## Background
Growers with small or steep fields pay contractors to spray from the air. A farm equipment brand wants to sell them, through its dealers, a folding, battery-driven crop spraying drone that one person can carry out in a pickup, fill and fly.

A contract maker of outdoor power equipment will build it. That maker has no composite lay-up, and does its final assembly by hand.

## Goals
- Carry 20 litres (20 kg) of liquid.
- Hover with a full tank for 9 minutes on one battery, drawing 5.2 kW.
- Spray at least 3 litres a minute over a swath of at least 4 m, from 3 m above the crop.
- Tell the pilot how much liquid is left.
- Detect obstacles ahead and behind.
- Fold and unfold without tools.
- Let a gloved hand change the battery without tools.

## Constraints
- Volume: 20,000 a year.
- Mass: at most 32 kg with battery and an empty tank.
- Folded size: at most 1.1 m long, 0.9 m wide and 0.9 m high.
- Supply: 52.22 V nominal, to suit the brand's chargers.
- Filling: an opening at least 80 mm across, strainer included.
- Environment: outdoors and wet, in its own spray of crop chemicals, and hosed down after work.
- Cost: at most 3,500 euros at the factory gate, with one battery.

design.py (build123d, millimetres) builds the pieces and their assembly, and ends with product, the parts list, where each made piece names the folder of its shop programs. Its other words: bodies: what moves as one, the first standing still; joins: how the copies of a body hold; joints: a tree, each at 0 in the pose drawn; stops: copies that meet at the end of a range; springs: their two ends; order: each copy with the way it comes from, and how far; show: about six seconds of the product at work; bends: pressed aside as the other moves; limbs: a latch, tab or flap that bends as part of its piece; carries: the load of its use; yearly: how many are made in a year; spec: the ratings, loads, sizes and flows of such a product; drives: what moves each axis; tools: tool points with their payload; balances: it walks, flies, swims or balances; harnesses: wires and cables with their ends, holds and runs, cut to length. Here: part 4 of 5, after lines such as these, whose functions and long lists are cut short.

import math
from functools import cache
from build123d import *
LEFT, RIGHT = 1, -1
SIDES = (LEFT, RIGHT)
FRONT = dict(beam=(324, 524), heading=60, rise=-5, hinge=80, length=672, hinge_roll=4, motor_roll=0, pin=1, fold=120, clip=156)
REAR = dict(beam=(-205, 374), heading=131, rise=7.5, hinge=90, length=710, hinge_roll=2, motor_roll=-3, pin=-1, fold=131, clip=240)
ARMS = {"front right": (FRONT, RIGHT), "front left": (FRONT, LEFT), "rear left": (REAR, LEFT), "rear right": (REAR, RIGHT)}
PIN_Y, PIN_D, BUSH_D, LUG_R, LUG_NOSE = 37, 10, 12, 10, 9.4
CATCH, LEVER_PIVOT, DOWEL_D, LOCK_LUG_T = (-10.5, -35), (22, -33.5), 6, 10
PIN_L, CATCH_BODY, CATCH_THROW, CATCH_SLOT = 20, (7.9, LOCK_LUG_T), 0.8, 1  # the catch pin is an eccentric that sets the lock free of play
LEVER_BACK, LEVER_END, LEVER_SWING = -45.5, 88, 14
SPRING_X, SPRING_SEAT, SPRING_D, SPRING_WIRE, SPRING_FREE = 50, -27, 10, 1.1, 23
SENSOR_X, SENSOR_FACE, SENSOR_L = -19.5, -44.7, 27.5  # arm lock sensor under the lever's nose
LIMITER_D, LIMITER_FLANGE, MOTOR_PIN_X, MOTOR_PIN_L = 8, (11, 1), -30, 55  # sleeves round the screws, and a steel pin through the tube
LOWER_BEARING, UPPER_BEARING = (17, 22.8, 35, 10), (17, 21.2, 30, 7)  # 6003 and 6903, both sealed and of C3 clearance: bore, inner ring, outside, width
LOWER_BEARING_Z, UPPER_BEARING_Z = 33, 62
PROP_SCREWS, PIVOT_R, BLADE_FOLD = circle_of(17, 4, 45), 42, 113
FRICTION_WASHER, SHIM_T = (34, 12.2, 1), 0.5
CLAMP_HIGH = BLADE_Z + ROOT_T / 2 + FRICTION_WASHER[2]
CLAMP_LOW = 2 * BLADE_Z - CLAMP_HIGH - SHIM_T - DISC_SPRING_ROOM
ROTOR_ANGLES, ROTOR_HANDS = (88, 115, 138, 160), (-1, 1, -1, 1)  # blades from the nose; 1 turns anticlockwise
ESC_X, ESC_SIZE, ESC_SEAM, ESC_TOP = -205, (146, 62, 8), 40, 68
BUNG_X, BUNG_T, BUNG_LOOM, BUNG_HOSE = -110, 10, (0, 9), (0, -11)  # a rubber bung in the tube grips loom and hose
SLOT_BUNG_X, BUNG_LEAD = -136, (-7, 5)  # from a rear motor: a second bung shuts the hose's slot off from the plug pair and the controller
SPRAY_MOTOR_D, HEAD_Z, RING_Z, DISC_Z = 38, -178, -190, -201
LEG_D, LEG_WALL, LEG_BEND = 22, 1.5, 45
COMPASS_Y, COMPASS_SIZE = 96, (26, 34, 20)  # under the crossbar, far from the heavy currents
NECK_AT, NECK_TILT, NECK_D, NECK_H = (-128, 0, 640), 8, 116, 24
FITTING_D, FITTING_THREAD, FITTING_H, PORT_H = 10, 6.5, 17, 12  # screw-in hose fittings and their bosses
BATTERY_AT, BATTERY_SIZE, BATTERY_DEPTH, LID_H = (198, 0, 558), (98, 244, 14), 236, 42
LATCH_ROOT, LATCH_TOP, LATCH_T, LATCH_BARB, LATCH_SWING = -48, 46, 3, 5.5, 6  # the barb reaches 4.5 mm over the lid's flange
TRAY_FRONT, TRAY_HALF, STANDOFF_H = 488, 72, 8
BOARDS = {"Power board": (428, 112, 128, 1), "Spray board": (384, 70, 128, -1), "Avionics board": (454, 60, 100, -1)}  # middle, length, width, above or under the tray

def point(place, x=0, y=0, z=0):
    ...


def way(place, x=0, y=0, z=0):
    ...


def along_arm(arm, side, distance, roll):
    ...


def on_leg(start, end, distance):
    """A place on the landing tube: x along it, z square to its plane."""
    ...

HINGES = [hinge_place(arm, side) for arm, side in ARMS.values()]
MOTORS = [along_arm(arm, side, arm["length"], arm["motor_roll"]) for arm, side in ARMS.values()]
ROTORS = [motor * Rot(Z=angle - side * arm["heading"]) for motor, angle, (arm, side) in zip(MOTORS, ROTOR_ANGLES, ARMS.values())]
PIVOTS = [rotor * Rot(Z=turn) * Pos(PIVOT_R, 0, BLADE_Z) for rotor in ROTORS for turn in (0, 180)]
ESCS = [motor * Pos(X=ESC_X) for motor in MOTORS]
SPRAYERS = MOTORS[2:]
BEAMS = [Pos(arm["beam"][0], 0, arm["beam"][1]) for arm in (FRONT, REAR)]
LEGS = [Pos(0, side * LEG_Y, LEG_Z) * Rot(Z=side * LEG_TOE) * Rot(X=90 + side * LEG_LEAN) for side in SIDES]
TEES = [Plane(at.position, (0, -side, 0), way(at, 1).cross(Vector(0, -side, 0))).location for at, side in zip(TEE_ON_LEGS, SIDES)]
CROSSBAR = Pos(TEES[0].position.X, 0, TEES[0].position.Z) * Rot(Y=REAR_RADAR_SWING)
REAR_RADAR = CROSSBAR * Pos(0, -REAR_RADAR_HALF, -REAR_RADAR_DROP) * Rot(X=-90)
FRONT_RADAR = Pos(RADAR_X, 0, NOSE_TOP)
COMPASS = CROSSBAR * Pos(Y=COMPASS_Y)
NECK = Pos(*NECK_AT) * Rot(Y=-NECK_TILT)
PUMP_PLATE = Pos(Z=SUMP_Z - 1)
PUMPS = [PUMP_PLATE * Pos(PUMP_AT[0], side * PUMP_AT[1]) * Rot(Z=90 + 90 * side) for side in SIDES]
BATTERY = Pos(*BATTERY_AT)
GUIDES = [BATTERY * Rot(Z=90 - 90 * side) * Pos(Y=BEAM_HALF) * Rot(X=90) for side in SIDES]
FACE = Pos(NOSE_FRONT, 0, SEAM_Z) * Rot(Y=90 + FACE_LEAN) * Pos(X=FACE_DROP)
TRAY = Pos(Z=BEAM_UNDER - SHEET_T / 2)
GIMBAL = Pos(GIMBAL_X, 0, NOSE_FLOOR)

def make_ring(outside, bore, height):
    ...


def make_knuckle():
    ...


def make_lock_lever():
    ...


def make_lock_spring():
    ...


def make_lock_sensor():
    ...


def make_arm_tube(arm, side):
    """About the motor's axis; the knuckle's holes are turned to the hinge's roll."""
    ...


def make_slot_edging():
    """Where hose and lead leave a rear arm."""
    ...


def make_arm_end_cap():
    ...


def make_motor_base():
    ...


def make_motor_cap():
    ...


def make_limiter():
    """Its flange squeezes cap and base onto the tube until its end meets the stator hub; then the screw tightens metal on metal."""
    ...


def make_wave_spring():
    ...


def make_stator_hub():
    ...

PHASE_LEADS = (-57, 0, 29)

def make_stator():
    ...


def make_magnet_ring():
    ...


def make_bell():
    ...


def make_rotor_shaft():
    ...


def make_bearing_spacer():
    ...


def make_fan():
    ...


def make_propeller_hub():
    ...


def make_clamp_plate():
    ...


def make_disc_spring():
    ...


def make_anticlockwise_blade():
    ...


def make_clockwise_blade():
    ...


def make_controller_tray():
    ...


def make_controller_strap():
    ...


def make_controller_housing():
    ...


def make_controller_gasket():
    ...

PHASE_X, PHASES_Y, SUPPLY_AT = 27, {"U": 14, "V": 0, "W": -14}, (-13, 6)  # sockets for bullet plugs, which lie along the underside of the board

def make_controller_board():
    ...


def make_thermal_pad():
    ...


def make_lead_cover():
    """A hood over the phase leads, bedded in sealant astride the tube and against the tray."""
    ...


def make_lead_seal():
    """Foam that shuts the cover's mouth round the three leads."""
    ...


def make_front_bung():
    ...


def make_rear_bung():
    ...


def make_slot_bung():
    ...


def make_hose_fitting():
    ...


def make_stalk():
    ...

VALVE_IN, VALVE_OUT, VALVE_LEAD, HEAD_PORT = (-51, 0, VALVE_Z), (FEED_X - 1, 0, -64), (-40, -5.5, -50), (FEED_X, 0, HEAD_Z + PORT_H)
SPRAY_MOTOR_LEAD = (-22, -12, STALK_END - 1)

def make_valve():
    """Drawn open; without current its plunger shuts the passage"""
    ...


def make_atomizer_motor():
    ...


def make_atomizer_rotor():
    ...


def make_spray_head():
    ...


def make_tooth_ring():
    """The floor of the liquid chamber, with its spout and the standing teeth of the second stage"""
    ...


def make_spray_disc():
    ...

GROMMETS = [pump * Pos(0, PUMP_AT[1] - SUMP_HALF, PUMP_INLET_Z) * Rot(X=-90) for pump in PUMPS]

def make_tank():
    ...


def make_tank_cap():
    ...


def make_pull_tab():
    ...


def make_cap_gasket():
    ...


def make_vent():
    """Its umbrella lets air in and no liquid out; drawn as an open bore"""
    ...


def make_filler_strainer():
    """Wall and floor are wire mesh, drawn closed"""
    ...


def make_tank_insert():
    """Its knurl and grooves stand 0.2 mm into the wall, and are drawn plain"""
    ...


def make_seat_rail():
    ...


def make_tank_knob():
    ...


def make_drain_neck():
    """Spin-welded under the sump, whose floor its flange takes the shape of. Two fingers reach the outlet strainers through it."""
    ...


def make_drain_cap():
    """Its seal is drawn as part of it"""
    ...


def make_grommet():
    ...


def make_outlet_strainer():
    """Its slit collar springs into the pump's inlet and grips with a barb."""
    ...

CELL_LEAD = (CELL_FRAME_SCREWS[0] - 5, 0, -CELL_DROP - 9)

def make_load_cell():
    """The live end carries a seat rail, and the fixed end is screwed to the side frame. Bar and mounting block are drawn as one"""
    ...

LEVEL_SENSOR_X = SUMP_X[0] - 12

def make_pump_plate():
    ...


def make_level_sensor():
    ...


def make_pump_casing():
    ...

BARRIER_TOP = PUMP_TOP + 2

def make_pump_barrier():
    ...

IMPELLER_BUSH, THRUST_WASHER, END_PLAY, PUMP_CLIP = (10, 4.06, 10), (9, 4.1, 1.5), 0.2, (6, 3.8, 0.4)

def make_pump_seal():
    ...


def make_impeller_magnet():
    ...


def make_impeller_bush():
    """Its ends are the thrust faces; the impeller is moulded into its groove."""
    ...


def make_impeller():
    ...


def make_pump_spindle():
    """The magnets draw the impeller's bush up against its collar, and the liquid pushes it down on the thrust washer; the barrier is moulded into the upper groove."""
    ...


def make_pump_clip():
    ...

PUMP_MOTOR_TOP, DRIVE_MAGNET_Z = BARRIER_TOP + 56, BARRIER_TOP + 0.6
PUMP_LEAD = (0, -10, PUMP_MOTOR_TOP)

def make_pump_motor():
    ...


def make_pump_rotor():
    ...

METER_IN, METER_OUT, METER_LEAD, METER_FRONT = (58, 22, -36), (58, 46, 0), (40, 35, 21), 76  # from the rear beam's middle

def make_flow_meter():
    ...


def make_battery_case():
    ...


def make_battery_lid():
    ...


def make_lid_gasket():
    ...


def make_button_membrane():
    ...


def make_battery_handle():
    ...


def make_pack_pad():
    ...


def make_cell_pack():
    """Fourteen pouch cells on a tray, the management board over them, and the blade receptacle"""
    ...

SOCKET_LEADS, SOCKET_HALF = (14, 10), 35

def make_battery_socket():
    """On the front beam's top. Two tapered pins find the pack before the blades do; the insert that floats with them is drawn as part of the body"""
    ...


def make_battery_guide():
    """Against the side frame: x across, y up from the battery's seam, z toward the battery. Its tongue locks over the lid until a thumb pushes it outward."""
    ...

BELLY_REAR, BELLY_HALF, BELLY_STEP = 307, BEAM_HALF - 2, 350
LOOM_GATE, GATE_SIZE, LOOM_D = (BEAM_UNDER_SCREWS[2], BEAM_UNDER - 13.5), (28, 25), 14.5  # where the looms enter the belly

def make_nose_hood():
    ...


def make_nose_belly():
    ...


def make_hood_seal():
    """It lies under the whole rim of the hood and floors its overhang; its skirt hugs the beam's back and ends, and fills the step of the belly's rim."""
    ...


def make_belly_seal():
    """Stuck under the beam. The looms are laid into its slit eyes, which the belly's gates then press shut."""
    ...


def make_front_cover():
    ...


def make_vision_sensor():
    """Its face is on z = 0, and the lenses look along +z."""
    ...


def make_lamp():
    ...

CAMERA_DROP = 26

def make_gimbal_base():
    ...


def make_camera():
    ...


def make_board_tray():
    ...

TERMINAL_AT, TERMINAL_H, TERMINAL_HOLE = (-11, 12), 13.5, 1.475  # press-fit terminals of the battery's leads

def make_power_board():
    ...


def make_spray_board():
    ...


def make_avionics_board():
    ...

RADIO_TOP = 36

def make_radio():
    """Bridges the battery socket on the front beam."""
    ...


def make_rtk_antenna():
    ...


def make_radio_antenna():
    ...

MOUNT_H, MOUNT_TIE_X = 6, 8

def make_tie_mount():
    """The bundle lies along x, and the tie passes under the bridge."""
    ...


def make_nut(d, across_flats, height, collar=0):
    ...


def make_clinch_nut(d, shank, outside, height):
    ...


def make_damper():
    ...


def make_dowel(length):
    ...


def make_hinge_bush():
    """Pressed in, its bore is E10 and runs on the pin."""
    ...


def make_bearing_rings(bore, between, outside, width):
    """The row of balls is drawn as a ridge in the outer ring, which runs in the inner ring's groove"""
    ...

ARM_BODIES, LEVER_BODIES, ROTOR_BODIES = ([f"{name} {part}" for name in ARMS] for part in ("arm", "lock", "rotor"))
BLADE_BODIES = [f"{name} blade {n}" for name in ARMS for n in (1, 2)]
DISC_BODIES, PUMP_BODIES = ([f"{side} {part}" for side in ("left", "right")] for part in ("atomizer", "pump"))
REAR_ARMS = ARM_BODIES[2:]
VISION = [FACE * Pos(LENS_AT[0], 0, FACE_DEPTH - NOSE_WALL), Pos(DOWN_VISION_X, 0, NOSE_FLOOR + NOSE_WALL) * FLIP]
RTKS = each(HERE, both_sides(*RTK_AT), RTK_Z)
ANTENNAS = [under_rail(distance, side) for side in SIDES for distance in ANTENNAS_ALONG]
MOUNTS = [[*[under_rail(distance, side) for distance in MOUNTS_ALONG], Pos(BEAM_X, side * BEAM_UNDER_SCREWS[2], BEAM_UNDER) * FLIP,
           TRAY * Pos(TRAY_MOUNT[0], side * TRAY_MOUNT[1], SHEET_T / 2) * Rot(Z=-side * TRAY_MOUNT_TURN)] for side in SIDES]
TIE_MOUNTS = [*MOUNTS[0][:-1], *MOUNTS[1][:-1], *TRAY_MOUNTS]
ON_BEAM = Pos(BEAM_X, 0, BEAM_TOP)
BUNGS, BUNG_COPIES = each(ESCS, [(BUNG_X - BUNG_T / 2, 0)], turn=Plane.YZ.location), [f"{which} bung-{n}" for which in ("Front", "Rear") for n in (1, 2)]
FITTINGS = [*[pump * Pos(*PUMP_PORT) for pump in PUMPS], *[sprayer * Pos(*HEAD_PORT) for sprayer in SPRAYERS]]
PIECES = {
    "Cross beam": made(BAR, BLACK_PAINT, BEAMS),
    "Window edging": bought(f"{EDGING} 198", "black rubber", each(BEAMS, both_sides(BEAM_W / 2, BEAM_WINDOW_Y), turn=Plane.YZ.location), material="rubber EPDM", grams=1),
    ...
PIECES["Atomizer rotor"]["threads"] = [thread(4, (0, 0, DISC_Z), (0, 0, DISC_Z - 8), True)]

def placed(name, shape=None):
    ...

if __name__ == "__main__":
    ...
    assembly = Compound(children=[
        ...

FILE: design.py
        *placed("Knuckle", make_knuckle()),  # Knuckle
        *placed("Hinge bush", make_hinge_bush()),  # Hinge bush
        *placed("Lock lever", make_lock_lever()),  # Lock lever
        *placed("Lever pin", make_dowel(PIN_L)),  # Lever pin
        *placed("Lock spring", make_lock_spring()),  # Lock spring
        *placed("Lock sensor", make_lock_sensor()),  # Lock sensor
        *placed("Front right tube", make_arm_tube(*ARMS["front right"])),  # Front right tube
        *placed("Front left tube", make_arm_tube(*ARMS["front left"])),  # Front left tube
        *placed("Rear left tube", make_arm_tube(*ARMS["rear left"])),  # Rear left tube
        *placed("Rear right tube", make_arm_tube(*ARMS["rear right"])),  # Rear right tube
        *placed("Tube screw"),  # Tube screw
        *placed("Arm end cap", make_arm_end_cap()),  # Arm end cap
        *placed("Motor base", make_motor_base()),  # Motor base
        *placed("Motor cap", make_motor_cap()),  # Motor cap
        *placed("Motor pin", make_dowel(MOTOR_PIN_L)),  # Motor pin
        *placed("Compression limiter", make_limiter()),  # Compression limiter
        *placed("Motor screw, thread lock"),  # Motor screw, thread lock
        *placed("Stator hub", make_stator_hub()),  # Stator hub
        *placed("Stator", make_stator()),  # Stator
        *placed("Lower bearing outer ring", make_bearing_rings(*LOWER_BEARING)[1]),  # Lower bearing outer ring
        *placed("Lower bearing inner ring", make_bearing_rings(*LOWER_BEARING)[0]),  # Lower bearing inner ring
        *placed("Upper bearing outer ring", make_bearing_rings(*UPPER_BEARING)[1]),  # Upper bearing outer ring
        *placed("Upper bearing inner ring", make_bearing_rings(*UPPER_BEARING)[0]),  # Upper bearing inner ring
        *placed("Wave spring", make_wave_spring()),  # Wave spring
        *placed("Bearing spacer", make_bearing_spacer()),  # Bearing spacer
        *placed("Rotor shaft", make_rotor_shaft()),  # Rotor shaft
        *placed("Shaft washer", make_ring(22, 6.6, 2)),  # Shaft washer
        *placed("Shaft screw, thread lock"),  # Shaft screw, thread lock
        *placed("Bell", make_bell()),  # Bell
        *placed("Magnet ring", make_magnet_ring()),  # Magnet ring
        *placed("Fan", make_fan()),  # Fan
        *placed("Fan screw, thread lock"),  # Fan screw, thread lock
        *placed("Propeller hub", make_propeller_hub()),  # Propeller hub
        *placed("Clamp plate", make_clamp_plate()),  # Clamp plate
        *placed("Propeller screw, thread lock"),  # Propeller screw, thread lock
        *placed("Clockwise blade", make_clockwise_blade()),  # Clockwise blade
        *placed("Anticlockwise blade", make_anticlockwise_blade()),  # Anticlockwise blade
        *placed("Pivot sleeve", make_ring(12, 8.2, CLAMP_HIGH - CLAMP_LOW)),  # Pivot sleeve
        *placed("Pivot spring", make_disc_spring()),  # Pivot spring
        *placed("Pivot shim", make_ring(*FRICTION_WASHER[:2], SHIM_T)),  # Pivot shim
        *placed("Friction washer", make_ring(*FRICTION_WASHER)),  # Friction washer
        *placed("Pivot screw"),  # Pivot screw
        *placed("Pivot nut", make_nut(8, 13, 6.8, 2.4)),  # Pivot nut
        *placed("Controller tray", make_controller_tray()),  # Controller tray
        *placed("Controller strap", make_controller_strap()),  # Controller strap
        *placed("Strap screw"),  # Strap screw
        *placed("Controller housing", make_controller_housing()),  # Controller housing
        *placed("Controller gasket", make_controller_gasket()),  # Controller gasket
        *placed("Controller board", make_controller_board()),  # Controller board
        *placed("Thermal pad", make_thermal_pad()),  # Thermal pad
        *placed("Controller board screw"),  # Controller board screw
        *placed("Housing screw"),  # Housing screw
        *placed("Lead cover", make_lead_cover()),  # Lead cover
        *placed("Lead seal", make_lead_seal()),  # Lead seal
        *placed("Front bung", make_front_bung()),  # Front bung
        *placed("Rear bung", make_rear_bung()),  # Rear bung
        *placed("Slot bung", make_slot_bung()),  # Slot bung
        *placed("Slot edging", make_slot_edging()),  # Slot edging
        *placed("Stalk", make_stalk()),  # Stalk
        *placed("Stalk screw"),  # Stalk screw
        *placed("Solenoid valve", make_valve()),  # Solenoid valve
        *placed("Atomizer motor", make_atomizer_motor()),  # Atomizer motor
        *placed("Atomizer rotor", make_atomizer_rotor()),  # Atomizer rotor
        *placed("Atomizer screw"),  # Atomizer screw
        *placed("Spray head", make_spray_head()),  # Spray head
        *placed("Tooth ring", make_tooth_ring()),  # Tooth ring
        *placed("Head screw"),  # Head screw
        *placed("Spray disc", make_spray_disc()),  # Spray disc
        *placed("Disc nut", make_nut(4, 7, 3.2, 1.8)),  # Disc nut
        *placed("Tank", make_tank()),  # Tank
        *placed("Tank cap", make_tank_cap()),  # Tank cap
        *placed("Pull tab", make_pull_tab()),  # Pull tab
        *placed("Tab screw"),  # Tab screw
        *placed("Cap gasket", make_cap_gasket()),  # Cap gasket
        *placed("Vent valve", make_vent()),  # Vent valve
        *placed("Filler strainer", make_filler_strainer()),  # Filler strainer
        *placed("Tank insert", make_tank_insert()),  # Tank insert
        *placed("Drain neck", make_drain_neck()),  # Drain neck
        *placed("Outlet grommet", make_grommet()),  # Outlet grommet
        *placed("Outlet strainer", make_outlet_strainer()),  # Outlet strainer
        *placed("Drain cap", make_drain_cap()),  # Drain cap
        *placed("Load cell", make_load_cell()),  # Load cell
        *placed("Seat rail", make_seat_rail()),  # Seat rail
        *placed("Seat screw, thread lock"),  # Seat screw, thread lock
        *placed("Tank knob", make_tank_knob()),  # Tank knob
        *placed("Cell screw, thread lock"),  # Cell screw, thread lock
        *placed("Pump plate", make_pump_plate()),  # Pump plate
        *placed("Plate screw"),  # Plate screw
        *placed("Level sensor", make_level_sensor()),  # Level sensor
        *placed("Level sensor screw"),  # Level sensor screw
        *placed("Pump casing", make_pump_casing()),  # Pump casing
        *placed("Pump barrier", make_pump_barrier()),  # Pump barrier
        *placed("Pump seal", make_pump_seal()),  # Pump seal
        *placed("Impeller", make_impeller()),  # Impeller
        *placed("Impeller magnet", make_impeller_magnet()),  # Impeller magnet
        *placed("Impeller bush", make_impeller_bush()),  # Impeller bush
        *placed("Drive magnet", make_impeller_magnet()),  # Drive magnet
        *placed("Pump spindle", make_pump_spindle()),  # Pump spindle
        *placed("Thrust washer", make_ring(*THRUST_WASHER)),  # Thrust washer
        *placed("Spindle circlip", make_pump_clip()),  # Spindle circlip
        *placed("Pump motor", make_pump_motor()),  # Pump motor
        *placed("Pump rotor", make_pump_rotor()),  # Pump rotor
        *placed("Pump screw"),  # Pump screw
        *placed("Pump foot screw"),  # Pump foot screw
        *placed("Hose fitting", make_hose_fitting()),  # Hose fitting
        *placed("Flow meter", make_flow_meter()),  # Flow meter
        *placed("Meter screw"),  # Meter screw
        *placed("Battery case", make_battery_case()),  # Battery case
        *placed("Battery lid", make_battery_lid()),  # Battery lid
        *placed("Lid gasket", make_lid_gasket()),  # Lid gasket
        *placed("Button membrane", make_button_membrane()),  # Button membrane
        *placed("Battery handle", make_battery_handle()),  # Battery handle
        *placed("Handle screw"),  # Handle screw
        *placed("Lid screw"),  # Lid screw
        *placed("Battery cell pack", make_cell_pack()),  # Battery cell pack
        *placed("Pack pad", make_pack_pad()),  # Pack pad
        *placed("Battery socket", make_battery_socket()),  # Battery socket
        *placed("Socket screw"),  # Socket screw
        *placed("Battery guide", make_battery_guide()),  # Battery guide
        *placed("Guide screw"),  # Guide screw
        *placed("Board tray", make_board_tray()),  # Board tray
        *placed("Tray screw"),  # Tray screw
        *placed("Standoff", make_ring(4.2, 3, STANDOFF_H)),  # Standoff
        *placed("Tray nut", make_clinch_nut(4, 5.4, 7.9, 2)),  # Tray nut
        *placed("Damper nut", make_clinch_nut(3, 4.2, 6.3, 1.5)),  # Damper nut
        *placed("Damper", make_damper()),  # Damper
        *placed("Power board", make_power_board()),  # Power board
        *placed("Spray board", make_spray_board()),  # Spray board
        *placed("Avionics board", make_avionics_board()),  # Avionics board
        *placed("Board screw"),  # Board screw
        *placed("Radio module", make_radio()),  # Radio module
        *placed("Radio screw"),  # Radio screw
        *placed("Radio antenna", make_radio_antenna()),  # Radio antenna
        *placed("Tie mount", make_tie_mount()),  # Tie mount
        *placed("Mount screw, thread lock"),  # Mount screw, thread lock
        *placed("Mount nut", make_nut(4, 7, 3.2)),  # Mount nut
        *placed("Nose hood", make_nose_hood()),  # Nose hood
        *placed("Nose belly", make_nose_belly()),  # Nose belly
        *placed("Hood seal", make_hood_seal()),  # Hood seal
        *placed("Belly seal", make_belly_seal()),  # Belly seal
        *placed("Front cover", make_front_cover()),  # Front cover
        *placed("Hood screw"),  # Hood screw
        *placed("Cheek screw"),  # Cheek screw
        *placed("Belly screw"),  # Belly screw
        *placed("Front cover screw"),  # Front cover screw
        *placed("Vision sensor", make_vision_sensor()),  # Vision sensor
        *placed("Vision screw"),  # Vision screw
        *placed("Lamp", make_lamp()),  # Lamp
        *placed("Gimbal base", make_gimbal_base()),  # Gimbal base
        *placed("Pilot camera", make_camera()),  # Pilot camera
        *placed("Gimbal screw"),  # Gimbal screw
        *placed("RTK antenna", make_rtk_antenna()),  # RTK antenna
        *placed("Antenna nut", make_nut(12, 18, 6)),  # Antenna nut
    ])


# Wiring. Each socket has its reference and its nets from pin 1 on

VOLTS = 52.22
DRIVE_BUS, SENSOR_BUS = ["CAN1_H", "CAN1_L"], ["CAN2_H", "CAN2_L"]
SPRAY_LINK = [*["VSPRAY"] * 3, "CAN2_H", *["GND"] * 3, "CAN2_L"]
AVIONICS_LINK = ["+12V_PAYLOAD", "GND", *DRIVE_BUS, *SENSOR_BUS, "VSENSE", "GND", "LOCK1", "LOCK2", "LOCK3", "LOCK4", "+12V_FLIGHT", "GND"]
HANDS = {"left": "L", "right": "R"}


def node(branch):
    """A unit on the sensor bus, behind its own fuse."""
    return [f"+12V_{branch}", "GND", *SENSOR_BUS]


PINOUTS = {
    "Controller board": {"plus": ["VBAT"], "minus": ["GND"], **{phase: [phase] for phase in "UVW"}, "bus": [*DRIVE_BUS, "GND"]},
    "Power board": {"plus": ["VBAT"], "minus": ["GND"], **{f"{name} power": ["GND", "VBAT"] for name in ARMS},
                    **{f"{name} signal": [*DRIVE_BUS, "GND", f"+12V_LOCK{n}", f"LOCK{n}", "GND"] for n, name in enumerate(ARMS, 1)},
                    "spray link": SPRAY_LINK, "avionics link": AVIONICS_LINK, "front radar": node("FRONT"), "rear radar": node("REAR"),
                    "radio": node("RADIO"), "battery data": [*DRIVE_BUS, "GND"], "compass": node("COMPASS")},
    "Spray board": {"link": SPRAY_LINK, **{f"{hand} pump": [f"VPUMP_{h}", "GND", f"PUMP_{h}_PWM", f"PUMP_{h}_TACH"] for hand, h in HANDS.items()},
                    **{f"{hand} atomizer": [f"VDISC_{h}", "GND", f"DISC_{h}_PWM", f"DISC_{h}_TACH", f"VDISC_{h}", f"VALVE_{h}"] for hand, h in HANDS.items()},
                    **{f"{hand} cell": ["+3V3", "GND", f"CELL_{h}_P", f"CELL_{h}_N", "GND"] for hand, h in HANDS.items()},
                    "meter": ["+12V", "GND", "FLOW_L", "FLOW_R"], "level": ["+12V", "GND", "EMPTY"]},
    "Avionics board": {"link": AVIONICS_LINK, "front vision": node("VISION"), "down vision": node("VISION"), "gimbal": node("GIMBAL"),
                       **{f"{hand} lamp": ["+12V_LAMPS", "LAMPS"] for hand in HANDS}},
}
SOCKETS = {board: {name: (f"J{n}", nets) for n, (name, nets) in enumerate(sockets.items(), 1)} for board, sockets in PINOUTS.items()}

WIRED_AFTER = "Radio screw-1"  # the nose and the speed controllers are still open
HEAVY, BATTERY_WIRE = "AWG10 silicone", "AWG2 silicone"
HOSE = {"kind": "PU hose 10x8 black", "d": 10}
COAX = {"kind": "RG178 coax", "d": 1.8}
COLOURS = ("red", "black", "yellow", "green", "white", "blue", "orange", "grey", "brown", "violet", "pink", "white", "orange", "black")
SLACK_R, SLACK_PITCH = 13.5, 140  # what an arm needs to fold lies in a loose helix in its tube


def at(place, x=0, y=0, z=0):
    return [round(v, 2) for v in point(place, x, y, z)]


def toward(place, x=0, y=0, z=0):
    return [round(v, 4) for v in way(place, x, y, z)]


def socket(board, name, copy=1, **more):
    return {"board": f"{board}-{copy}", "ref": SOCKETS[board][name][0], **more}


def bullet(name, k, out):
    """A 5.5 mm bullet plug of the 100 A kind, whose solder cup takes AWG8."""
    return socket("Controller board", name, k + 1, by="bullet", out=toward(ESCS[k], out), amps=100, mm2=8.4)


def end(copy, place, spot, out, by="lead", row=None):
    return {"on": copy, "by": by, "at": at(place, *spot), "out": toward(place, *out), **({"row": toward(place, *row)} if row else {})}


def tie(mount, bundle):
    return {"tie": f"Tie mount-{TIE_MOUNTS.index(mount) + 1}", "at": at(mount, MOUNT_TIE_X, 0, MOUNT_H + bundle / 2), "along": toward(mount, 1)}


def through_bung(k, place):
    return {"by": BUNG_COPIES[k], "at": at(ESCS[k], BUNG_X, *place), "along": toward(ESCS[k], 1)}


def through_slot_bung(n, place):
    return {"by": f"Slot bung-{n + 1}", "at": at(SPRAYERS[n], SLOT_BUNG_X, *place), "along": toward(SPRAYERS[n], 1)}


def covered(cover, *via):
    return {"via": list(via), "cover": cover}


def cable(start, stop, nets, d, first=1, size=0.14, amps=0.1):
    """A screened cable that joins a socket's pins from the first on to a unit's pins from 1 on."""
    cores = [[net, str(first + n), str(n + 1), COLOURS[n], amps if n < 2 else 0.05] for n, net in enumerate(nets)]
    return {"kind": f"{len(nets)}x{size} screened robot cable", "d": d, "from": start, "to": stop, "cores": cores}


def wires(start, stop, nets, sizes=(), first=1):
    """Single wires, pin for pin; sizes: gauge and amps by pin, where they carry power."""
    rows = [(net, *dict(sizes).get(pin, ("AWG26", 0.1))) for pin, net in enumerate(nets, 1)]
    return [[net, f"{start}.{first + n}", f"{stop}.{n + 1}", f"{gauge} silicone {'black' if net == 'GND' else 'red' if net == nets[0] else COLOURS[max(n, 2)]}", amps]
            for n, (net, gauge, amps) in enumerate(rows)]


def harness(name, *branches):
    whole = {"name": name, "after": WIRED_AFTER, "ends": {}, "holds": {}, "runs": [], "wires": [], "cables": []}
    for branch in branches:
        for key, value in branch.items():
            whole[key] = {**whole[key], **value} if isinstance(value, dict) else whole[key] + value
    return whole


def link(name, start, stop, length, points=(), cover=None, **content):
    """A harness of one run, from its end a to its end b."""
    run = ["a", length, *map(list, points), "b"]
    return harness(name, {"ends": {"a": start, "b": stop}, "runs": [covered(cover, *run) if cover else run], **content})


def whole_length(kind, start="a", stop="b"):
    return [{**kind, "from": start, "to": stop}]


def into_arm(k, until, phase):
    """Through the beam's window and the root, then coiled along the tube."""
    arm, side = list(ARMS.values())[k]
    axis, level = along_arm(arm, side, 0, 0), -7 * math.cos(math.radians(phase))
    coil = [(x, math.radians(phase + 360 * (x - 40) / SLACK_PITCH)) for x in range(60, int(until), 20)]
    return [at(axis, -5, 0, level), at(axis, 30, 0, 1.5 * level), *[at(axis, x, side * SLACK_R * math.sin(turn), -SLACK_R * math.cos(turn)) for x, turn in coil]]


def arm_branch(k, hold, lead_in, lengths):
    """From the last hold on the frame to the speed controller and the lock sensor."""
    name, (arm, side) = list(ARMS.items())[k]
    esc, axis, (trunk, sensor) = ESCS[k], along_arm(arm, side, 0, 0), lengths
    signal = PINOUTS["Power board"][f"{name} signal"]
    return {"ends": {"power": socket("Power board", f"{name} power"), "signal": socket("Power board", f"{name} signal"),
                     **{pole: bullet(pole, k, -1) for pole in ("plus", "minus")}, "bus": socket("Controller board", "bus", k + 1),
                     "lock": end(f"Lock sensor-{k + 1}", HINGES[k], (SENSOR_X, SENSOR_FACE + SENSOR_L, 0), (0, 1, 0), "PicoBlade 3", (0, 0, 1))},
            "holds": {"arm": through_bung(k, BUNG_LOOM)},
            "runs": [covered("braid", hold, trunk, *lead_in, *into_arm(k, arm["length"] + ESC_X + BUNG_X - 21, 0), "arm"),
                     [hold, sensor, *[[x, y, z + 9] for x, y, z in lead_in], at(axis, 0, 0, 3), at(axis, 45), "lock"],
                     *[["arm", 116, at(esc, -76, 2 * y, -5), at(esc, -53, y, 14), at(esc, -48, y, 36), pole] for pole, y in (("plus", 4), ("minus", -4))],
                     ["arm", 100, at(esc, -82, 0, -13), at(esc, -63, 2, 8), at(esc, -59, 6, 24), "bus"]],
            "wires": [["VBAT", "power.2", "plus.1", f"{HEAVY} red", 30], ["GND", "power.1", "minus.1", f"{HEAVY} black", 30], *wires("signal", "lock", signal[3:], first=4)],
            "cables": [cable("signal", "bus", signal[:3], 2.8)]}


def front_loom(k, hand):
    side = list(ARMS.values())[k][1]
    nose = {"holds": {"tray": tie(MOUNTS[side == RIGHT][3], 11)},
            "runs": [["tray", 140, [378, side * 32, 514], [400, side * 25, 545], [420, side * 25, 562], "power"], ["tray", 135, [378, side * 37, 520], [412, side * 33, 548], [432, side * 39, 540], "signal"]]}
    return harness(f"Front {hand} arm", arm_branch(k, "tray", [[346, side * 86, 517], [330, side * 115, 519]], (520, 185)), nose)


VALVE_WIRE = ("AWG22", 0.1)  # as thick as the atomizer's fuse asks
ATOMIZER_WIRES = {**dict.fromkeys((1, 2), ("AWG22", 2.9)), **dict.fromkeys((5, 6), VALVE_WIRE)}


def inline(n, out, other):
    """The plug pair in a rear arm's tube, at which the atomizer comes off."""
    return {"by": "Micro-Fit 2x3", "body": REAR_ARMS[n], "at": at(SPRAYERS[n], -165, *BUNG_LEAD), "out": toward(SPRAYERS[n], out), "row": toward(SPRAYERS[n], z=1), "mates": f"{other}.pair"}


def atomizer_lead(n, hand):
    sprayer, nets = SPRAYERS[n], PINOUTS["Spray board"][f"{hand} atomizer"]
    return harness(f"{hand.capitalize()} atomizer", {
        "ends": {"pair": inline(n, 1, f"{hand.capitalize()} side"), "valve": end(f"Solenoid valve-{n + 1}", sprayer, VALVE_LEAD, (-1, 0, 0)),
                 "disc": end(f"Atomizer motor-{n + 1}", sprayer, SPRAY_MOTOR_LEAD, (0, 0, 1))},
        "holds": {"bung": through_slot_bung(n, BUNG_LEAD), "slot": {"at": at(sprayer, -82, -8, -33), "along": toward(sprayer, 1, 0, -0.7)},
                  "stalk": {"tie": f"Stalk-{n + 1}", "at": at(sprayer, -15, -13.6, -105), "along": toward(sprayer, z=-1)}},
        "runs": [covered("sleeve", "pair", 21.5, "bung", 70, at(sprayer, -108, -8, -10), "slot"), ["slot", 50, "valve"],
                 covered("sleeve", "slot", 110, at(sprayer, -50, -15, -56), at(sprayer, -22, -16, -78), "stalk", 34, "disc")],
        "wires": wires("pair", "disc", nets[:4], ATOMIZER_WIRES) + wires("pair", "valve", nets[4:], dict.fromkeys((1, 2), VALVE_WIRE), first=5)})


def side_loom(n, hand):
    """Under the rail, from the nose to a rear arm, with branches to all that lies on its way."""
    side, k = SIDES[n], n + 2
    pump, cell = PUMPS[n], PIECES["Load cell"]["places"][n]
    nets = {name: PINOUTS["Spray board"][f"{hand} {name}"] for name in ("atomizer", "pump", "cell")}

    def way_by(*points):
        return [[x, side * y, z] for x, y, z in points]

    trunk = {"holds": {name: tie(mount, bundle) for name, mount, bundle in zip(("rear", "middle", "nose"), MOUNTS[n], (13, LOOM_D, LOOM_D))}
                      | {"gate": {"by": "Belly seal-1", "at": [BELLY_REAR + 2, side * LOOM_GATE[0], LOOM_GATE[1]], "along": [1, 0, 0]}},
             "runs": [covered("braid", "nose", 23, "gate", 190, *way_by((286, 106, 477), (258, 130, 453), (222, 150, 439)), "middle"), covered("braid", "middle", 155, "rear"),
                      ["nose", 185, *way_by((362, 102, 497), (384, 92, 540), (402, 62, 566)), "power"], ["nose", 175, *way_by((372, 108, 500), (402, 98, 535), (418, 70, 543)), "signal"]]}
    atomizer = {"ends": {"atomizer": socket("Spray board", f"{hand} atomizer"), "pair": inline(n, -1, f"{hand.capitalize()} atomizer")},
                "runs": [covered("sleeve", "arm", 150, at(SPRAYERS[n], -285, -9, 12), at(SPRAYERS[n], -258, -14, 6), at(SPRAYERS[n], -225, -9, 4), "pair")], "wires": wires("atomizer", "pair", nets["atomizer"], ATOMIZER_WIRES)}
    tank = {"ends": {"pump plug": socket("Spray board", f"{hand} pump"), "pump": end(f"Pump motor-{n + 1}", pump, PUMP_LEAD, (0, 0, 1), "M8 4", (1, 0, 0)),
                     "cell plug": socket("Spray board", f"{hand} cell"), "cell": end(f"Load cell-{n + 1}", cell, CELL_LEAD, (0, 0, -1), "M5 4", (1, 0, 0))},
            "runs": [["nose", 55, *way_by((358, 92, 482)), "atomizer"], ["nose", 75, *way_by((372, 96, 480)), "pump plug"],
                     ["nose", 125, *way_by((368, 92, 466), (388, 56, 456)), "cell plug"],
                     covered("sleeve", "middle", 165, *way_by((108, 150, 388), (78, 122, 338)), "pump"), ["middle", 130, *way_by((112, 140, 400), (84, 129, 384)), "cell"]],
            "wires": wires("pump plug", "pump", nets["pump"], dict.fromkeys((1, 2), ("AWG22", 1.6))), "cables": [cable("cell plug", "cell", nets["cell"][:4], 3)]}
    aerials = {"ends": {}, "cables": [], "runs": [["rear", 130, *way_by((-50, 138, 372)), "aerial 1"], ["gate", 80, *way_by((294, 114, 470), (298, 130, 462)), "aerial 2"]]}
    for a, y in enumerate(RADIO_LINK_Y):
        antenna = 2 * n + a
        aerials["ends"].update({f"aerial {a + 1}": end(f"Radio antenna-{antenna + 1}", ANTENNAS[antenna], (5, side * 5, 9), (1, side, 0)), f"radio {a + 1}": radio_port(side * y, "SMA")})
        aerials["runs"].append(["nose", 200 - 20 * a, *way_by((358, 112, 505), (378 - 6 * a, 90, 560), (384 - 6 * a, y + 18, 580)), f"radio {a + 1}"])
        aerials["cables"] += whole_length(COAX, f"radio {a + 1}", f"aerial {a + 1}")
    if side == LEFT:
        sensors = {"ends": {"meter plug": socket("Spray board", "meter"), "meter": end("Flow meter-1", BEAMS[1], METER_LEAD, (0, 1, 0), "M8 4", (1, 0, 0)),
                            "level plug": socket("Spray board", "level"), "level": end("Level sensor-1", PUMP_PLATE, (LEVEL_SENSOR_X, 13, 20), (0, 1, 0), "M8 3", (1, 0, 0))},
                   "holds": {"motor": {"tie": "Pump motor-1", "at": at(pump, 17.6, 0, PUMP_MOTOR_TOP - 25), "along": [0, 0, 1]}},
                   "runs": [["nose", 220, *way_by((380, 96, 462), (404, 62, 455)), "meter plug"], ["nose", 145, *way_by((378, 90, 458), (404, 44, 452)), "level plug"],
                            ["rear", 215, *way_by((-60, 132, 392), (-125, 112, 394), (-160, 90, 395)), "meter"],
                            covered("sleeve", "middle", 235, *way_by((98, 146, 385), (62, 118, 315)), "motor", 155, *way_by((30, 90, 205), (-22, 74, 191)), "level")],
                   "wires": wires("level plug", "level", PINOUTS["Spray board"]["level"]), "cables": [cable("meter plug", "meter", PINOUTS["Spray board"]["meter"], 3)]}
        name, far, lead_out = "compass", end("Compass-1", COMPASS, (COMPASS_SIZE[0] / 2 - 0.4, 6, -15), (1, 0, 0), "M8 4", (0, 1, 0)), ((-252, 136, 178), (-230, 112, 148))
        lead_in, lead = ((360, 96, 500), (372, 70, 545), (379, 40, 545)), cable("node plug", "node", node("COMPASS"), 3)
    else:
        sensors, name, far, lead_out = {}, "rear radar", end("Rear radar-1", REAR_RADAR, (0, 0, 0), (0, 0, -1), "M8 4", (0, 1, 0)), ((-272, 146, 165), (-298, 120, 130))
        lead_in, lead = ((366, 110, 498), (386, 100, 540), (396, 70, 548)), cable("node plug", "node", node("REAR"), 3.6, size=0.2, amps=1)
    leg = LEGS[n] * on_leg(0, 1, 112)
    tail = {"ends": {"node plug": socket("Power board", name), "node": far}, "cables": [lead],
            "holds": {"leg": {"tie": f"Landing frame-{n + 1}", "at": at(leg, 0, 0, side * (LEG_D / 2 + 2)), "along": toward(leg, 1)}},
            "runs": [["nose", 170, *way_by(*lead_in), "node plug"], ["rear", 344, *way_by((-60, 136, 366), (-150, 128, 325), (-198, 130, 285), (-224, 135, 250)), "leg", 142 if side == LEFT else 174, *way_by(*lead_out), "node"]]}
    arm = arm_branch(k, "rear", way_by((-55, 136, 380), (-110, 116, 370), (-160, 110, 367)), (735, 325))
    return harness(f"{hand.capitalize()} side", trunk, arm, atomizer, tank, aerials, sensors, tail)


RADIO_LINK_Y, RADIO_RTK_Y = (24, 36), 48


def radio_port(y, by):
    return end("Radio module-1", ON_BEAM, (20, y, RADIO_TOP - 8), (1, 0, 0), by, (0, 1, 0))


def fitting(n):
    return end(f"Hose fitting-{n + 1}", FITTINGS[n], (0, 0, FITTING_H), (0, 0, 1), "fitting")


def hoses(n, hand):
    """Each end is pushed over its barb and held by the union nut."""
    side, sprayer, meter, valve = SIDES[n], SPRAYERS[n], BEAMS[1], f"Solenoid valve-{n + 1}"
    (x0, y0, z0), (x1, y1, z1), hose = METER_IN, METER_OUT, whole_length(HOSE)
    feed = [(x, side * y, z) for x, y, z in ((56, 122, 290), (10, 118, 298), (-60, 100, 272), (-120, 55, 275), (-145, 26, 308))]
    along = ["a", 590, [-155, side * 85, 377], *into_arm(n + 2, REAR["length"] + ESC_X + BUNG_X - 30, 180), "bung", 182, at(sprayer, -230, 4, -12), "slot bung", 94, at(sprayer, -95, 2, -28), "b"]
    ends = {"a": end("Flow meter-1", meter, (x1, side * y1, z1), (0, side, 0), "fitting"), "b": end(valve, sprayer, VALVE_IN, (-1, 0, 0), "fitting")}
    return [link(f"{hand.capitalize()} pump hose", fitting(n), end("Flow meter-1", meter, (x0, side * y0, z0), (0, 0, -1), "fitting"), 348, feed, cables=hose),
            harness(f"{hand.capitalize()} arm hose", {"ends": ends, "holds": {"bung": through_bung(n + 2, BUNG_HOSE), "slot bung": through_slot_bung(n, BUNG_HOSE)}, "runs": [along], "cables": hose}),
            link(f"{hand.capitalize()} atomizer hose", end(valve, sprayer, VALVE_OUT, (0, 0, -1), "fitting"), fitting(n + 2), 87, cables=hose)]


def phase_leads(k, name):
    """They are plugged in while the controller is held above its tray; their slack is then dressed in a wave."""
    leads = []
    for (phase, y), colour, swing in zip(PHASES_Y.items(), ("red", "yellow", "black"), (19, 9, -1)):
        abreast, low = 0.47 * y, PHASE_LEADS[2]
        wave = [at(ESCS[k], *spot) for spot in ((128, abreast, low), (102, abreast, low + 6.5), (74, abreast, low), (53, swing, low + 3))]
        leads.append(harness(f"{name.capitalize()} phase {phase}", {
            "ends": {"a": end(f"Stator-{k + 1}", MOTORS[k], (PHASE_LEADS[0], abreast, low), (-1, 0, 0)), "b": bullet(phase, k, 1)},
            "runs": [{"via": ["a", 129, *wave, "b"], "dressed": True}], "wires": [[phase, "a.1", "b.1", f"{HEAVY} {colour}", 40]]}))
    return leads


def nose_leads():
    spray_sizes, logic_sizes = dict.fromkeys((1, 2, 3, 5, 6, 7), ("AWG20", 3.1)), dict.fromkeys((1, 2, 8, 13, 14), ("AWG24", 1.4))
    leads = [link("Spray link", socket("Power board", "spray link"), socket("Spray board", "link"), 55, [(400, 92, 494)], wires=wires("a", "b", SPRAY_LINK, spray_sizes)),
             link("Avionics link", socket("Power board", "avionics link"), socket("Avionics board", "link"), 68, [(446, -90, 493)], wires=wires("a", "b", AVIONICS_LINK, logic_sizes)),
             link("Battery data", socket("Power board", "battery data"), end("Battery socket-1", ON_BEAM, (SOCKET_LEADS[0], 0, SOCKET_LEADS[1]), (1, 0, 0)), 100, [(390, -19, 545), (362, -4, 565)],
                  cables=[cable("a", "b", PINOUTS["Power board"]["battery data"], 2.8)]),
             link("Radio", socket("Power board", "radio"), radio_port(8, "JST PH 4"), 105, [(385, 19, 568)], cables=[cable("a", "b", node("RADIO"), 3, amps=0.85)]),
             link("Front radar", socket("Power board", "front radar"), end("Front radar-1", FRONT_RADAR, (0, 0, 0), (0, 0, -1), "JST PH 4", (1, 0, 0)), 205,
                  [(468, 35, 556), (462, -12, 566), (432, -26, 584), (406, -8, 598)], cables=[cable("a", "b", PINOUTS["Power board"]["front radar"], 3.6, size=0.2, amps=1.5)]),
             link("Video", radio_port(-8, "SMA"), end("Gimbal base-1", GIMBAL, (-3.5, 0, 0), (0, 0, 1)), 350,
                  [(395, -30, 584), (428, -85, 545), (426, -84, 470), (426, -45, 444), (408, -18, 450), (422, -2, 456)], cables=whole_length(COAX))]
    for name, far, length, points in (("front vision", end("Vision sensor-1", VISION[0], (3, 0, -12), (0, 0, -1), "JST GH 4", (0, 1, 0)), 95, [(484, 0, 462), (496, 0, 482), (499, 0, 508)]),
                                      ("down vision", end("Vision sensor-2", VISION[1], (9, 0, -7), (1, 0, 0), "JST GH 4", (0, 1, 0)), 105, [(426, 30, 458), (408, 24, 444)]),
                                      ("gimbal", end("Gimbal base-1", GIMBAL, (2, 0, 0), (0, 0, 1), "JST GH 4", (0, 1, 0)), 105, [(468, 36, 454), (462, 4, 458), (442, -4, 458)])):
        leads.append(link(name.capitalize(), socket("Avionics board", name), far, length, points, "twisted", wires=wires("a", "b", PINOUTS["Avionics board"][name], dict.fromkeys((1, 2), ("AWG26", 0.35)))))
    for pole, side, colour in (("plus", LEFT, "red"), ("minus", RIGHT, "black")):
        lug = socket("Power board", pole, by="ring M8", out=[-1, 0, 1])  # its barrel is angled 45 degrees
        leads.append(link(f"Battery {pole}", end("Battery socket-1", ON_BEAM, (SOCKET_LEADS[0], side * TERMINAL_AT[1], SOCKET_LEADS[1]), (1, 0, 0)), lug, 86,
                          wires=[[*PINOUTS["Power board"][pole], "a.1", "b.1", f"{BATTERY_WIRE} {colour}", 130]]))
    for n, (hand, side) in enumerate(zip(HANDS, SIDES)):
        leads += [link(f"{hand.capitalize()} lamp", socket("Avionics board", f"{hand} lamp"), end(f"Lamp-{n + 1}", PIECES["Lamp"]["places"][n], (0, 0, -10), (0, 0, -1)), 80,
                       [(484, side * 22, 460), (496, side * 22, 480)], wires=wires("a", "b", PINOUTS["Avionics board"][f"{hand} lamp"])),
                  link(f"{hand.capitalize()} RTK", radio_port(side * RADIO_RTK_Y, "SMA"), end(f"RTK antenna-{n + 1}", RTKS[n], (0, 0, -11), (0, 0, -1)), 170,
                       [(395, side * 62, 596), (392, side * 100, 594), (360, side * 128, 590)], cables=whole_length(COAX))]
    return leads


# Supply rails
#   VBAT 52 V (60 V charged), 105 A in hover, 130 A without end, 350 A for seconds: battery pack (its BMS switches, precharges and fuses it)
#     > blade socket > AWG2 > press-fit M8 terminals of the power board
#     four speed controllers, 30 A each: XT90, AWG10 and bullet plugs in the arm harnesses; three AWG10 phase leads to each sensorless motor
#   VSPRAY 52 V 9 A, fused 12 A on the power board > spray link > spray board
#     pumps (3 A fuses) and atomizers with their valves (5 A fuses), each with PWM and tacho lines, in the side looms
#   +12V_FLIGHT 0.2 A, from a converter of its own: the flight controller, which also draws on +12V_PAYLOAD through a diode if this one fails
#   +12V_RADAR 2.5 A, second converter: front radar (2.5 A fuse) and rear radar (2 A)
#   +12V 2.3 A, third converter: radio (1.5 A fuse), compass (0.5 A), each lock sensor (0.25 A), and +12V_PAYLOAD (2.5 A),
#     which the avionics board shares out to vision (0.75 A), gimbal (0.75 A) and lamps (1 A)
#   Each converter has its own fuse from VBAT. That of the flight controller bears 100 V; the other two bear 75 V, behind a second surge clamp
#   The spray board makes its own 12 V for flow meter, level sensor and the valves' gate drivers, and 3.3 V for the load cells
# CAN1 joins avionics, speed controllers and battery; CAN2 the spray board, radio, radars, compass and cameras.
# The aircraft has no stop button: the remote's stop reaches the controllers over CAN1, and the battery's switch cuts VBAT.
HARNESSES = [front_loom(0, "right"), front_loom(1, "left"), *[one for n, hand in enumerate(HANDS) for one in (side_loom(n, hand), atomizer_lead(n, hand), *hoses(n, hand))],
             *[lead for k, name in enumerate(ARMS) for lead in phase_leads(k, name)], *nose_leads()]


# Assembly

def copies(name, k=0, of=1):
    """The copies of a piece that belong to the k-th of so many like units."""
    count = len(PIECES[name]["places"]) // of
    return [f"{name}-{k * count + n + 1}" for n in range(count)]

def put(name, k=0, of=1, start=(0, 0, 1), travel=None, only=slice(None)):
    """Steps that bring those copies in from a side of their own; copies that come the same way share a step."""
    size = PIECES[name].get("bought", "")
    travel = travel or (float(size.split("x")[-1]) + 2 if size.startswith(("ISO4762", "ISO7380", "TAPPING", "ISO2338")) else 20)
    steps = {}
    for copy in copies(name, k, of)[only]:
        place = PIECES[name]["places"][int(copy.rpartition("-")[2]) - 1]
        steps.setdefault(tuple(round(v, 5) + 0 for v in way(place, *start)), []).append(copy)
    return [{"put": names, "from": list(side), "travel": travel} for side, names in steps.items()]


def singly(steps):
    return [{**step, "put": [copy]} for step in steps for copy in step["put"]]


def unit(name, steps, place, start=(0, 0, 1), travel=60):
    """A group that is built aside, then put in."""
    return [{"group": name, "steps": [{"put": steps[0]["put"]}, *steps[1:]]}, {"put": [f"@{name}"], "from": list(way(place, *start)), "travel": travel}]


BELOW, AHEAD, BEHIND = (0, 0, -1), (1, 0, 0), (-1, 0, 0)


def frame_steps():
    steps = [{"put": ["Right side frame-1"]}, *put("Cross beam", start=(0, 1, 0)), *put("Beam screw, thread lock", 1, 2), *put("Left side frame", start=BELOW), *put("Beam screw, thread lock", 0, 2),
             *put("Window edging")]
    for k, (name, (_, side)) in enumerate(ARMS.items()):
        sensor = {"put": [f"Lock sensor-{k + 1}"], "path": [list(30 * way(HINGES[k], y=1)), list(40 * way(HINGES[k], 1))]}
        steps += unit(f"{name} root", [*put(f"{name.capitalize()} root"), sensor], Location(), (0, side, 0), 20)
    steps += put("Root screw, thread lock")
    for k, side in enumerate(SIDES):
        steps += put("Landing frame", k, 2, (0, 0, -side)) + put("Leg cap", k, 2) + put("Leg screw", k, 2) + put("Foot", k, 2, BELOW, 30)
    radar = unit("rear radar", put("Rear radar") + put("Rear radome", travel=90), CROSSBAR, BELOW, 70)
    bar = put("Crossbar") + put("Radar bracket", start=BELOW) + put("Bracket screw") + put("Bracket nut") + radar + put("Radar screw", 0, 2) + put("Radome screw")
    bar += put("Compass", start=BELOW) + put("Compass screw")
    behind = [("Front tee half", (0, 0, 1)), ("Rear tee half", BELOW)]
    first, second = zip(*[behind if way(tee, z=1).X > 0 else behind[::-1] for tee in TEES])
    steps += [step for k, (name, start) in enumerate(first) for step in put(name, k, 2, start)]
    steps += unit("crossbar", bar, TEES[0], second[0][1], 30)
    steps += [step for k, (name, start) in enumerate(second) for step in put(name, k, 2, start)]
    return steps + singly(put("Tee screw"))


def motor_steps(k, name):
    def one(piece, *how):
        return put(piece, k, 4, *how)

    def bearing(which):
        return [{**one(f"{which} bearing outer ring", BELOW, 45)[0], "put": [f"{which} bearing {ring} ring-{k + 1}" for ring in ("outer", "inner")]}]

    bell = one("Bell") + one("Rotor shaft", (0, 0, 1), 60) + one("Magnet ring", BELOW)
    return (one("Stator hub") + one("Wave spring", BELOW, 45) + bearing("Upper") + one("Bearing spacer", BELOW, 40) + bearing("Lower") + one("Stator", (0, 0, 1), 50) + unit(f"{name} bell", bell, MOTORS[k])
            + one("Shaft washer") + one("Shaft screw, thread lock") + one("Fan") + one("Fan screw, thread lock"))


def atomizer_steps(k, name):
    def one(piece, *how):
        return put(piece, k, 2, *how)

    motor = [{**one("Atomizer motor", BELOW)[0], "put": [f"Atomizer motor-{k + 1}", f"Atomizer rotor-{k + 1}"]}]
    stalk = one("Stalk") + motor + one("Atomizer screw", (0, 0, 1), 112) + one("Solenoid valve", (0, 0, 1), 70)
    return (one("Slot edging", BELOW) + unit(f"{name} stalk", stalk, SPRAYERS[k], BELOW, 20) + singly(one("Stalk screw")) + unit(f"{name} head", one("Spray head") + put("Hose fitting", k + 2, 4), SPRAYERS[k], BELOW, 50)
            + one("Tooth ring", BELOW, 35) + one("Head screw") + one("Spray disc", BELOW) + one("Disc nut"))


def arm_steps(k, name):
    def one(piece, *how):
        return put(piece, k, 4, *how)

    bungs = put(BUNG_COPIES[k][:-2], k % 2, 2, travel=390) + (put("Slot bung", k % 2, 2, travel=210) if ARMS[name][0] is REAR else [])
    steps = (one("Knuckle") + one("Hinge bush") + put(f"{name.capitalize()} tube", start=AHEAD, travel=90) + one("Tube screw") + bungs
             + one("Arm end cap") + one("Motor cap", BELOW, 30) + one("Motor pin") + one("Motor base", (0, 0, 1), 30) + unit(f"{name} motor", motor_steps(k, name), MOTORS[k], travel=20)
             + one("Compression limiter", BELOW, 50) + one("Motor screw, thread lock") + one("Controller tray") + one("Controller strap", BELOW) + one("Strap screw"))
    if ARMS[name][0] is REAR:
        steps += atomizer_steps(k - 2, name)
    lock = one("Catch pin") + one("Lock spring") + one("Lock lever", (0, -1, 0)) + one("Lever pin")  # the catch pin is set and bonded only once the lever is on
    return unit(f"{name} arm", steps, HINGES[k], AHEAD, 30) + one("Hinge pin", (0, 0, 1), 65) + one("Hinge nut") + lock


def tank_steps():
    seats = put("Load cell") + put("Cell screw, thread lock") + put("Seat rail") + put("Seat screw, thread lock")
    steps = put("Tank") + put("Tank insert") + put("Drain neck") + put("Outlet grommet", start=BELOW)
    for k, name in enumerate(PUMP_BODIES):
        def one(piece, *how):
            return put(piece, k, 2, *how)

        impeller = unit(f"{name} impeller", one("Impeller magnet") + one("Impeller bush") + one("Impeller", BELOW), PUMPS[k], BELOW, 20)
        barrier = unit(f"{name} barrier", one("Pump spindle") + one("Pump barrier") + put("Hose fitting", k, 4) + impeller
                       + one("Thrust washer", BELOW) + one("Spindle circlip", BELOW), PUMPS[k], travel=25)
        motor = unit(f"{name} motor", [{"put": [f"Pump motor-{k + 1}", f"Pump rotor-{k + 1}"]}] + one("Drive magnet", BELOW), PUMPS[k], travel=35)
        steps += unit(name, one("Pump casing") + one("Pump seal") + barrier + motor + one("Pump screw") + one("Outlet strainer"), GROMMETS[k], BELOW, 45)
    steps += put("Pump plate", start=BELOW, travel=40) + put("Plate screw") + put("Pump foot screw") + put("Drain cap") + put("Level sensor", start=BEHIND) + put("Level sensor screw")
    cap = unit("cap", put("Tank cap") + put("Cap gasket", travel=25) + put("Vent valve") + put("Pull tab") + put("Tab screw"), NECK, travel=30)
    cap[-1]["turn"] = {"at": list(NECK_AT), "axis": list(way(NECK, z=1)), "angle": 45}
    tank = [unit("tank", steps, Location())[0], {"put": ["@tank"], "path": [[0, 0, 135], [60, 0, 0], [0, 0, 240]]}]  # the pumps pass in front of the seat rails
    return seats + tank + put("Tank knob") + put("Filler strainer", travel=75) + cap


def nose_steps():
    tray = (put("Board tray") + put("Standoff", start=BELOW) + put("Tray nut") + put("Damper nut") + put("Damper")
            + put("Tie mount", 3, 4) + put("Mount screw, thread lock", 3, 4) + put("Mount nut") + [step for name in BOARDS for step in put(name)] + put("Board screw"))
    face = put("Front cover") + put("Lamp", start=BELOW, travel=30) + put("Vision sensor", 0, 2, BELOW, 30) + put("Vision screw", 0, 2)
    gimbal = [{**put("Gimbal base", start=BELOW)[0], "put": ["Gimbal base-1", "Pilot camera-1"]}]
    belly = (put("Nose belly") + unit("front cover", face, FACE, travel=20) + put("Front cover screw") + put("Vision sensor", 1, 2, BELOW) + put("Vision screw", 1, 2)
             + gimbal + put("Gimbal screw"))
    hood = (put("Nose hood") + unit("front radar", put("Front radar") + put("Front radome", travel=130), FRONT_RADAR, travel=20) + put("Radar screw", 1, 2)
            + put("RTK antenna") + put("Antenna nut") + put("Hood seal", start=BELOW, travel=50))
    return (unit("board tray", tray, TRAY, AHEAD, 60) + put("Tray screw") + put("Belly seal", start=BELOW, travel=30) + put("Radio module", travel=40) + put("Radio screw")
            + unit("belly", belly, Location(), BELOW, 110) + put("Belly screw") + unit("hood", hood, Location(), travel=110) + put("Hood screw") + put("Cheek screw"))


def closing_steps(k, name):
    """The speed controller goes on once the arm is wired, and the propeller last."""
    def one(piece, *how):
        return put(piece, k, 4, *how)

    controller = one("Controller housing") + one("Thermal pad") + one("Controller board", BELOW) + one("Controller board screw") + one("Controller gasket")
    cover = [{"put": [f"Lead cover-{k + 1}"], "path": [list(30 * way(MOTORS[k], z=1)), list(100 * way(MOTORS[k], y=1))]}]
    blades = put("Anticlockwise blade" if ROTOR_HANDS[k] > 0 else "Clockwise blade", k // 2, 2)
    propeller = (one("Propeller hub") + one("Pivot sleeve") + one("Pivot spring") + one("Pivot shim") + put("Friction washer", k, 4, only=slice(0, 4, 2)) + blades
                 + put("Friction washer", k, 4, only=slice(1, 4, 2)) + one("Clamp plate") + one("Pivot screw") + one("Pivot nut"))
    return (one("Lead seal", (1, 1, 0), 40) + unit(f"{name} controller", controller, ESCS[k], travel=45) + one("Housing screw") + cover
            + unit(f"{name} propeller", propeller, ROTORS[k], travel=20) + one("Propeller screw, thread lock"))


def battery_steps():
    lid = put("Battery lid") + put("Battery handle") + put("Handle screw") + put("Pack pad", travel=45) + put("Button membrane")
    pack = put("Battery case") + put("Lid gasket") + put("Battery cell pack", travel=240) + unit("battery lid", lid, BATTERY, travel=45) + put("Lid screw")
    return unit("battery", pack, BATTERY, travel=320)


def pairs(first, second, kind):
    """Joins each copy of the first piece to its copy of the second."""
    a, b = copies(first), copies(second)
    return [[copy, b[n * len(b) // len(a)], kind] for n, copy in enumerate(a)]


def hinge(name, on, place, axis=(0, 0, 1), **more):
    return {"name": name, "type": "hinge", "on": on, "moves": name, "at": list(place.position), "axis": list(way(place, *axis)), **more}


# A pump's rotor and impeller count as one body, though only the magnets' field joins them
BODIES, JOINTS, STOPS, SPRINGS, DRIVES = {"frame": ["Right side frame-1"]}, [], [], [], []
for piece_name, piece in PIECES.items():
    for k, body_name in enumerate(piece["on"] or []):
        BODIES.setdefault(body_name, []).extend(copies(piece_name, k, len(piece["on"])))

JOINS = [*pairs("Hinge bush", "Knuckle", "press"), *pairs("Lever pin", "Knuckle", "press"),
         *pairs("Lower bearing outer ring", "Stator hub", "press"), *pairs("Stator", "Stator hub", "glue"),
         *pairs("Lower bearing inner ring", "Rotor shaft", "press"), *pairs("Upper bearing inner ring", "Rotor shaft", "press"), *pairs("Rotor shaft", "Bell", "press"),
         *pairs("Magnet ring", "Bell", "glue"), *pairs("Foot", "Landing frame", "glue"),
         *pairs("Thermal pad", "Controller housing", "glue"), *pairs("Pack pad", "Battery lid", "glue"), *pairs("Window edging", "Cross beam", "glue"),  # self-adhesive
         *[join for half in ("Front tee half", "Rear tee half") for tube in ("Landing frame", "Crossbar") for join in pairs(half, tube, "clamp")],
         *pairs("Front radome", "Front radar", "glue"), *pairs("Rear radome", "Rear radar", "glue"), *pairs("Lamp", "Front cover", "glue"),
         *pairs("Tank insert", "Tank", "press"), *pairs("Drain neck", "Tank", "weld"),
         *pairs("Outlet strainer", "Pump casing", "press"), *pairs("Cap gasket", "Tank cap", "press"),  # sprung in and stretched on by hand, and pulled off for cleaning
         *pairs("Outlet grommet", "Tank", "press"), *pairs("Vent valve", "Tank cap", "snap"), *pairs("Standoff", "Board tray", "press"),
         *pairs("Impeller", "Impeller magnet", "overmould"), *pairs("Impeller", "Impeller bush", "overmould"), *pairs("Spindle circlip", "Pump spindle", "snap"),
         *pairs("Drive magnet", "Pump rotor", "glue"), *pairs("Pump barrier", "Pump spindle", "overmould"),
         *pairs("Button membrane", "Battery lid", "glue"), *pairs("Lid gasket", "Battery case", "glue"), *pairs("Controller gasket", "Controller housing", "glue"), *pairs("Lead seal", "Lead cover", "glue"),
         *pairs("Lead cover", "Controller tray", "glue"), *pairs("Hood seal", "Nose hood", "glue"), ["Belly seal-1", "Cross beam-1", "glue"],
         *pairs("Damper nut", "Board tray", "press"), *pairs("Tray nut", "Board tray", "press")]  # the tank's cap twists off the way it goes on, and is not listed as a joint
TUBE_JOINS = {"Knuckle": "glue", "Arm end cap": "glue", "Lead cover": "glue", "Motor base": "clamp", "Motor cap": "clamp", "Controller tray": "clamp", "Controller strap": "clamp"}
ROOT_JOINS = {"Hinge pin": "glue", "Catch pin": "glue", "Lock sensor": "glue"}  # retaining compound, which lets go when warmed
ROTORS_ACROSS = {name: hand * (90 - angle + side * arm["heading"]) % 360 for name, hand, angle, (arm, side) in zip(ROTOR_BODIES, ROTOR_HANDS, ROTOR_ANGLES, ARMS.values())}
BLADES_INWARD = dict(zip(BLADE_BODIES, (90, -90, 90, -90, 88, -93, 93, -88)))  # the rear blades pass outside the front arms' clips

for k, (arm_name, (arm, side)) in enumerate(ARMS.items()):
    n, tube = k + 1, f"{arm_name.capitalize()} tube-1"
    stowed = {**ROTORS_ACROSS, **BLADES_INWARD, LEVER_BODIES[k]: LEVER_SWING}  # the lever need only be pressed until the hook is clear
    JOINS += [[f"{name}-{n}", tube, kind] for name, kind in TUBE_JOINS.items()] + [[BUNG_COPIES[k], tube, "press"]]
    JOINS += [[f"{name}-{n}", f"{arm_name.capitalize()} root-1", kind] for name, kind in ROOT_JOINS.items()]
    # The lock holds the arm open, and its clip holds it folded
    JOINTS += [hinge(ARM_BODIES[k], "frame", HINGES[k] * Pos(Y=PIN_Y), range=[0, arm["fold"]], after=stowed, holds_by=[f"Lock lever-{n}", f"Catch pin-{n}"]),
               hinge(LEVER_BODIES[k], ARM_BODIES[k], HINGES[k] * Pos(*LEVER_PIVOT), range=[0, LEVER_SWING]),
               hinge(ROTOR_BODIES[k], ARM_BODIES[k], MOTORS[k] * Pos(Z=UPPER_BEARING_Z), (0, 0, ROTOR_HANDS[k])),
               *[hinge(BLADE_BODIES[b], ROTOR_BODIES[k], PIVOTS[b], range=[-BLADE_FOLD, BLADE_FOLD], holds_by=[f"Friction washer-{2 * b + 1}", BODIES[BLADE_BODIES[b]][0]]) for b in (2 * k, 2 * k + 1)]]
    STOPS += [*[{"joint": ARM_BODIES[k], "at": angle, "between": [f"Knuckle-{n}", f"{arm_name.capitalize()} root-1"]} for angle in (0, arm["fold"])],
              *[{"joint": LEVER_BODIES[k], "at": angle, "between": [f"Lock lever-{n}", f"Knuckle-{n}"]} for angle in (0, LEVER_SWING)]]
    SPRINGS += [{"copy": f"Lock spring-{n}", "from": [ARM_BODIES[k], list(point(HINGES[k], SPRING_X, SPRING_SEAT))], "to": [LEVER_BODIES[k], list(point(HINGES[k], SPRING_X, LEVER_BACK))]}]
    DRIVES += [{"joint": ROTOR_BODIES[k], "by": [f"Stator-{n}", f"Magnet ring-{n}"], "rated": 8, "peak": 15, "speed": 2400 * 6}]  # peak: 4600 W less losses at 2400 rpm

for k, hand in enumerate(HANDS):
    JOINS += [[f"Slot edging-{k + 1}", f"Rear {hand} tube-1", "glue"], [f"Slot bung-{k + 1}", f"Rear {hand} tube-1", "press"]]
    JOINTS += [hinge(DISC_BODIES[k], REAR_ARMS[k], SPRAYERS[k] * Pos(Z=HEAD_Z)), hinge(PUMP_BODIES[k], "frame", PUMPS[k] * Pos(Z=BARRIER_TOP + 12))]
    DRIVES += [{"joint": DISC_BODIES[k], "by": [f"Atomizer motor-{k + 1}", f"Atomizer rotor-{k + 1}"], "rated": 0.09, "peak": 0.2, "speed": 15000 * 6},
               {"joint": PUMP_BODIES[k], "by": [f"Pump motor-{k + 1}", f"Pump rotor-{k + 1}"], "rated": 0.06, "peak": 0.12, "speed": 12000 * 6}]
JOINTS += [hinge("camera", "frame", GIMBAL * Pos(Z=-CAMERA_DROP), (0, 1, 0), range=[0, 90])]
DRIVES += [{"joint": "camera", "by": ["Gimbal base-1", "Pilot camera-1"], "rated": 0.03, "peak": 0.06, "speed": 90}]
LATCHES = [{"name": f"{hand} battery latch", "of": f"Battery guide-{n}", "box": [[-16, LATCH_ROOT, -1], [16, LATCH_TOP + 1, LATCH_T + LATCH_BARB + 1]],
            "at": at(guide, 0, LATCH_ROOT, LATCH_T / 2), "axis": toward(guide, -1), "range": [0, LATCH_SWING]} for n, (hand, guide) in enumerate(zip(HANDS, GUIDES), 1)]
JOINTS += [{"name": "battery", "type": "slide", "on": "frame", "moves": "battery", "at": list(BATTERY_AT), "axis": [0, 0, 1], "range": [0, 320], "comes_out": True,
            "after": {latch["name"]: LATCH_SWING for latch in LATCHES}, "holds_by": "hand"}]  # lifted out by its handle once both latches are pressed
STOPS += [{"joint": "battery", "at": 0, "between": ["Battery case-1", "Battery guide-1"]}]

SHOW = [{"move": {**{name: 1080 + angle for name, angle in ROTORS_ACROSS.items()}, **dict.fromkeys(DISC_BODIES + PUMP_BODIES, 2880), "camera": 60}, "seconds": 3.5, "steady": True},
        {"move": {**BLADES_INWARD, **dict.fromkeys(LEVER_BODIES, LEVER_SWING)}, "seconds": 1},
        {"move": dict.fromkeys(REAR_ARMS, REAR["fold"]), "seconds": 1},
        {"move": dict.fromkeys(ARM_BODIES[:2], FRONT["fold"]), "seconds": 1}]
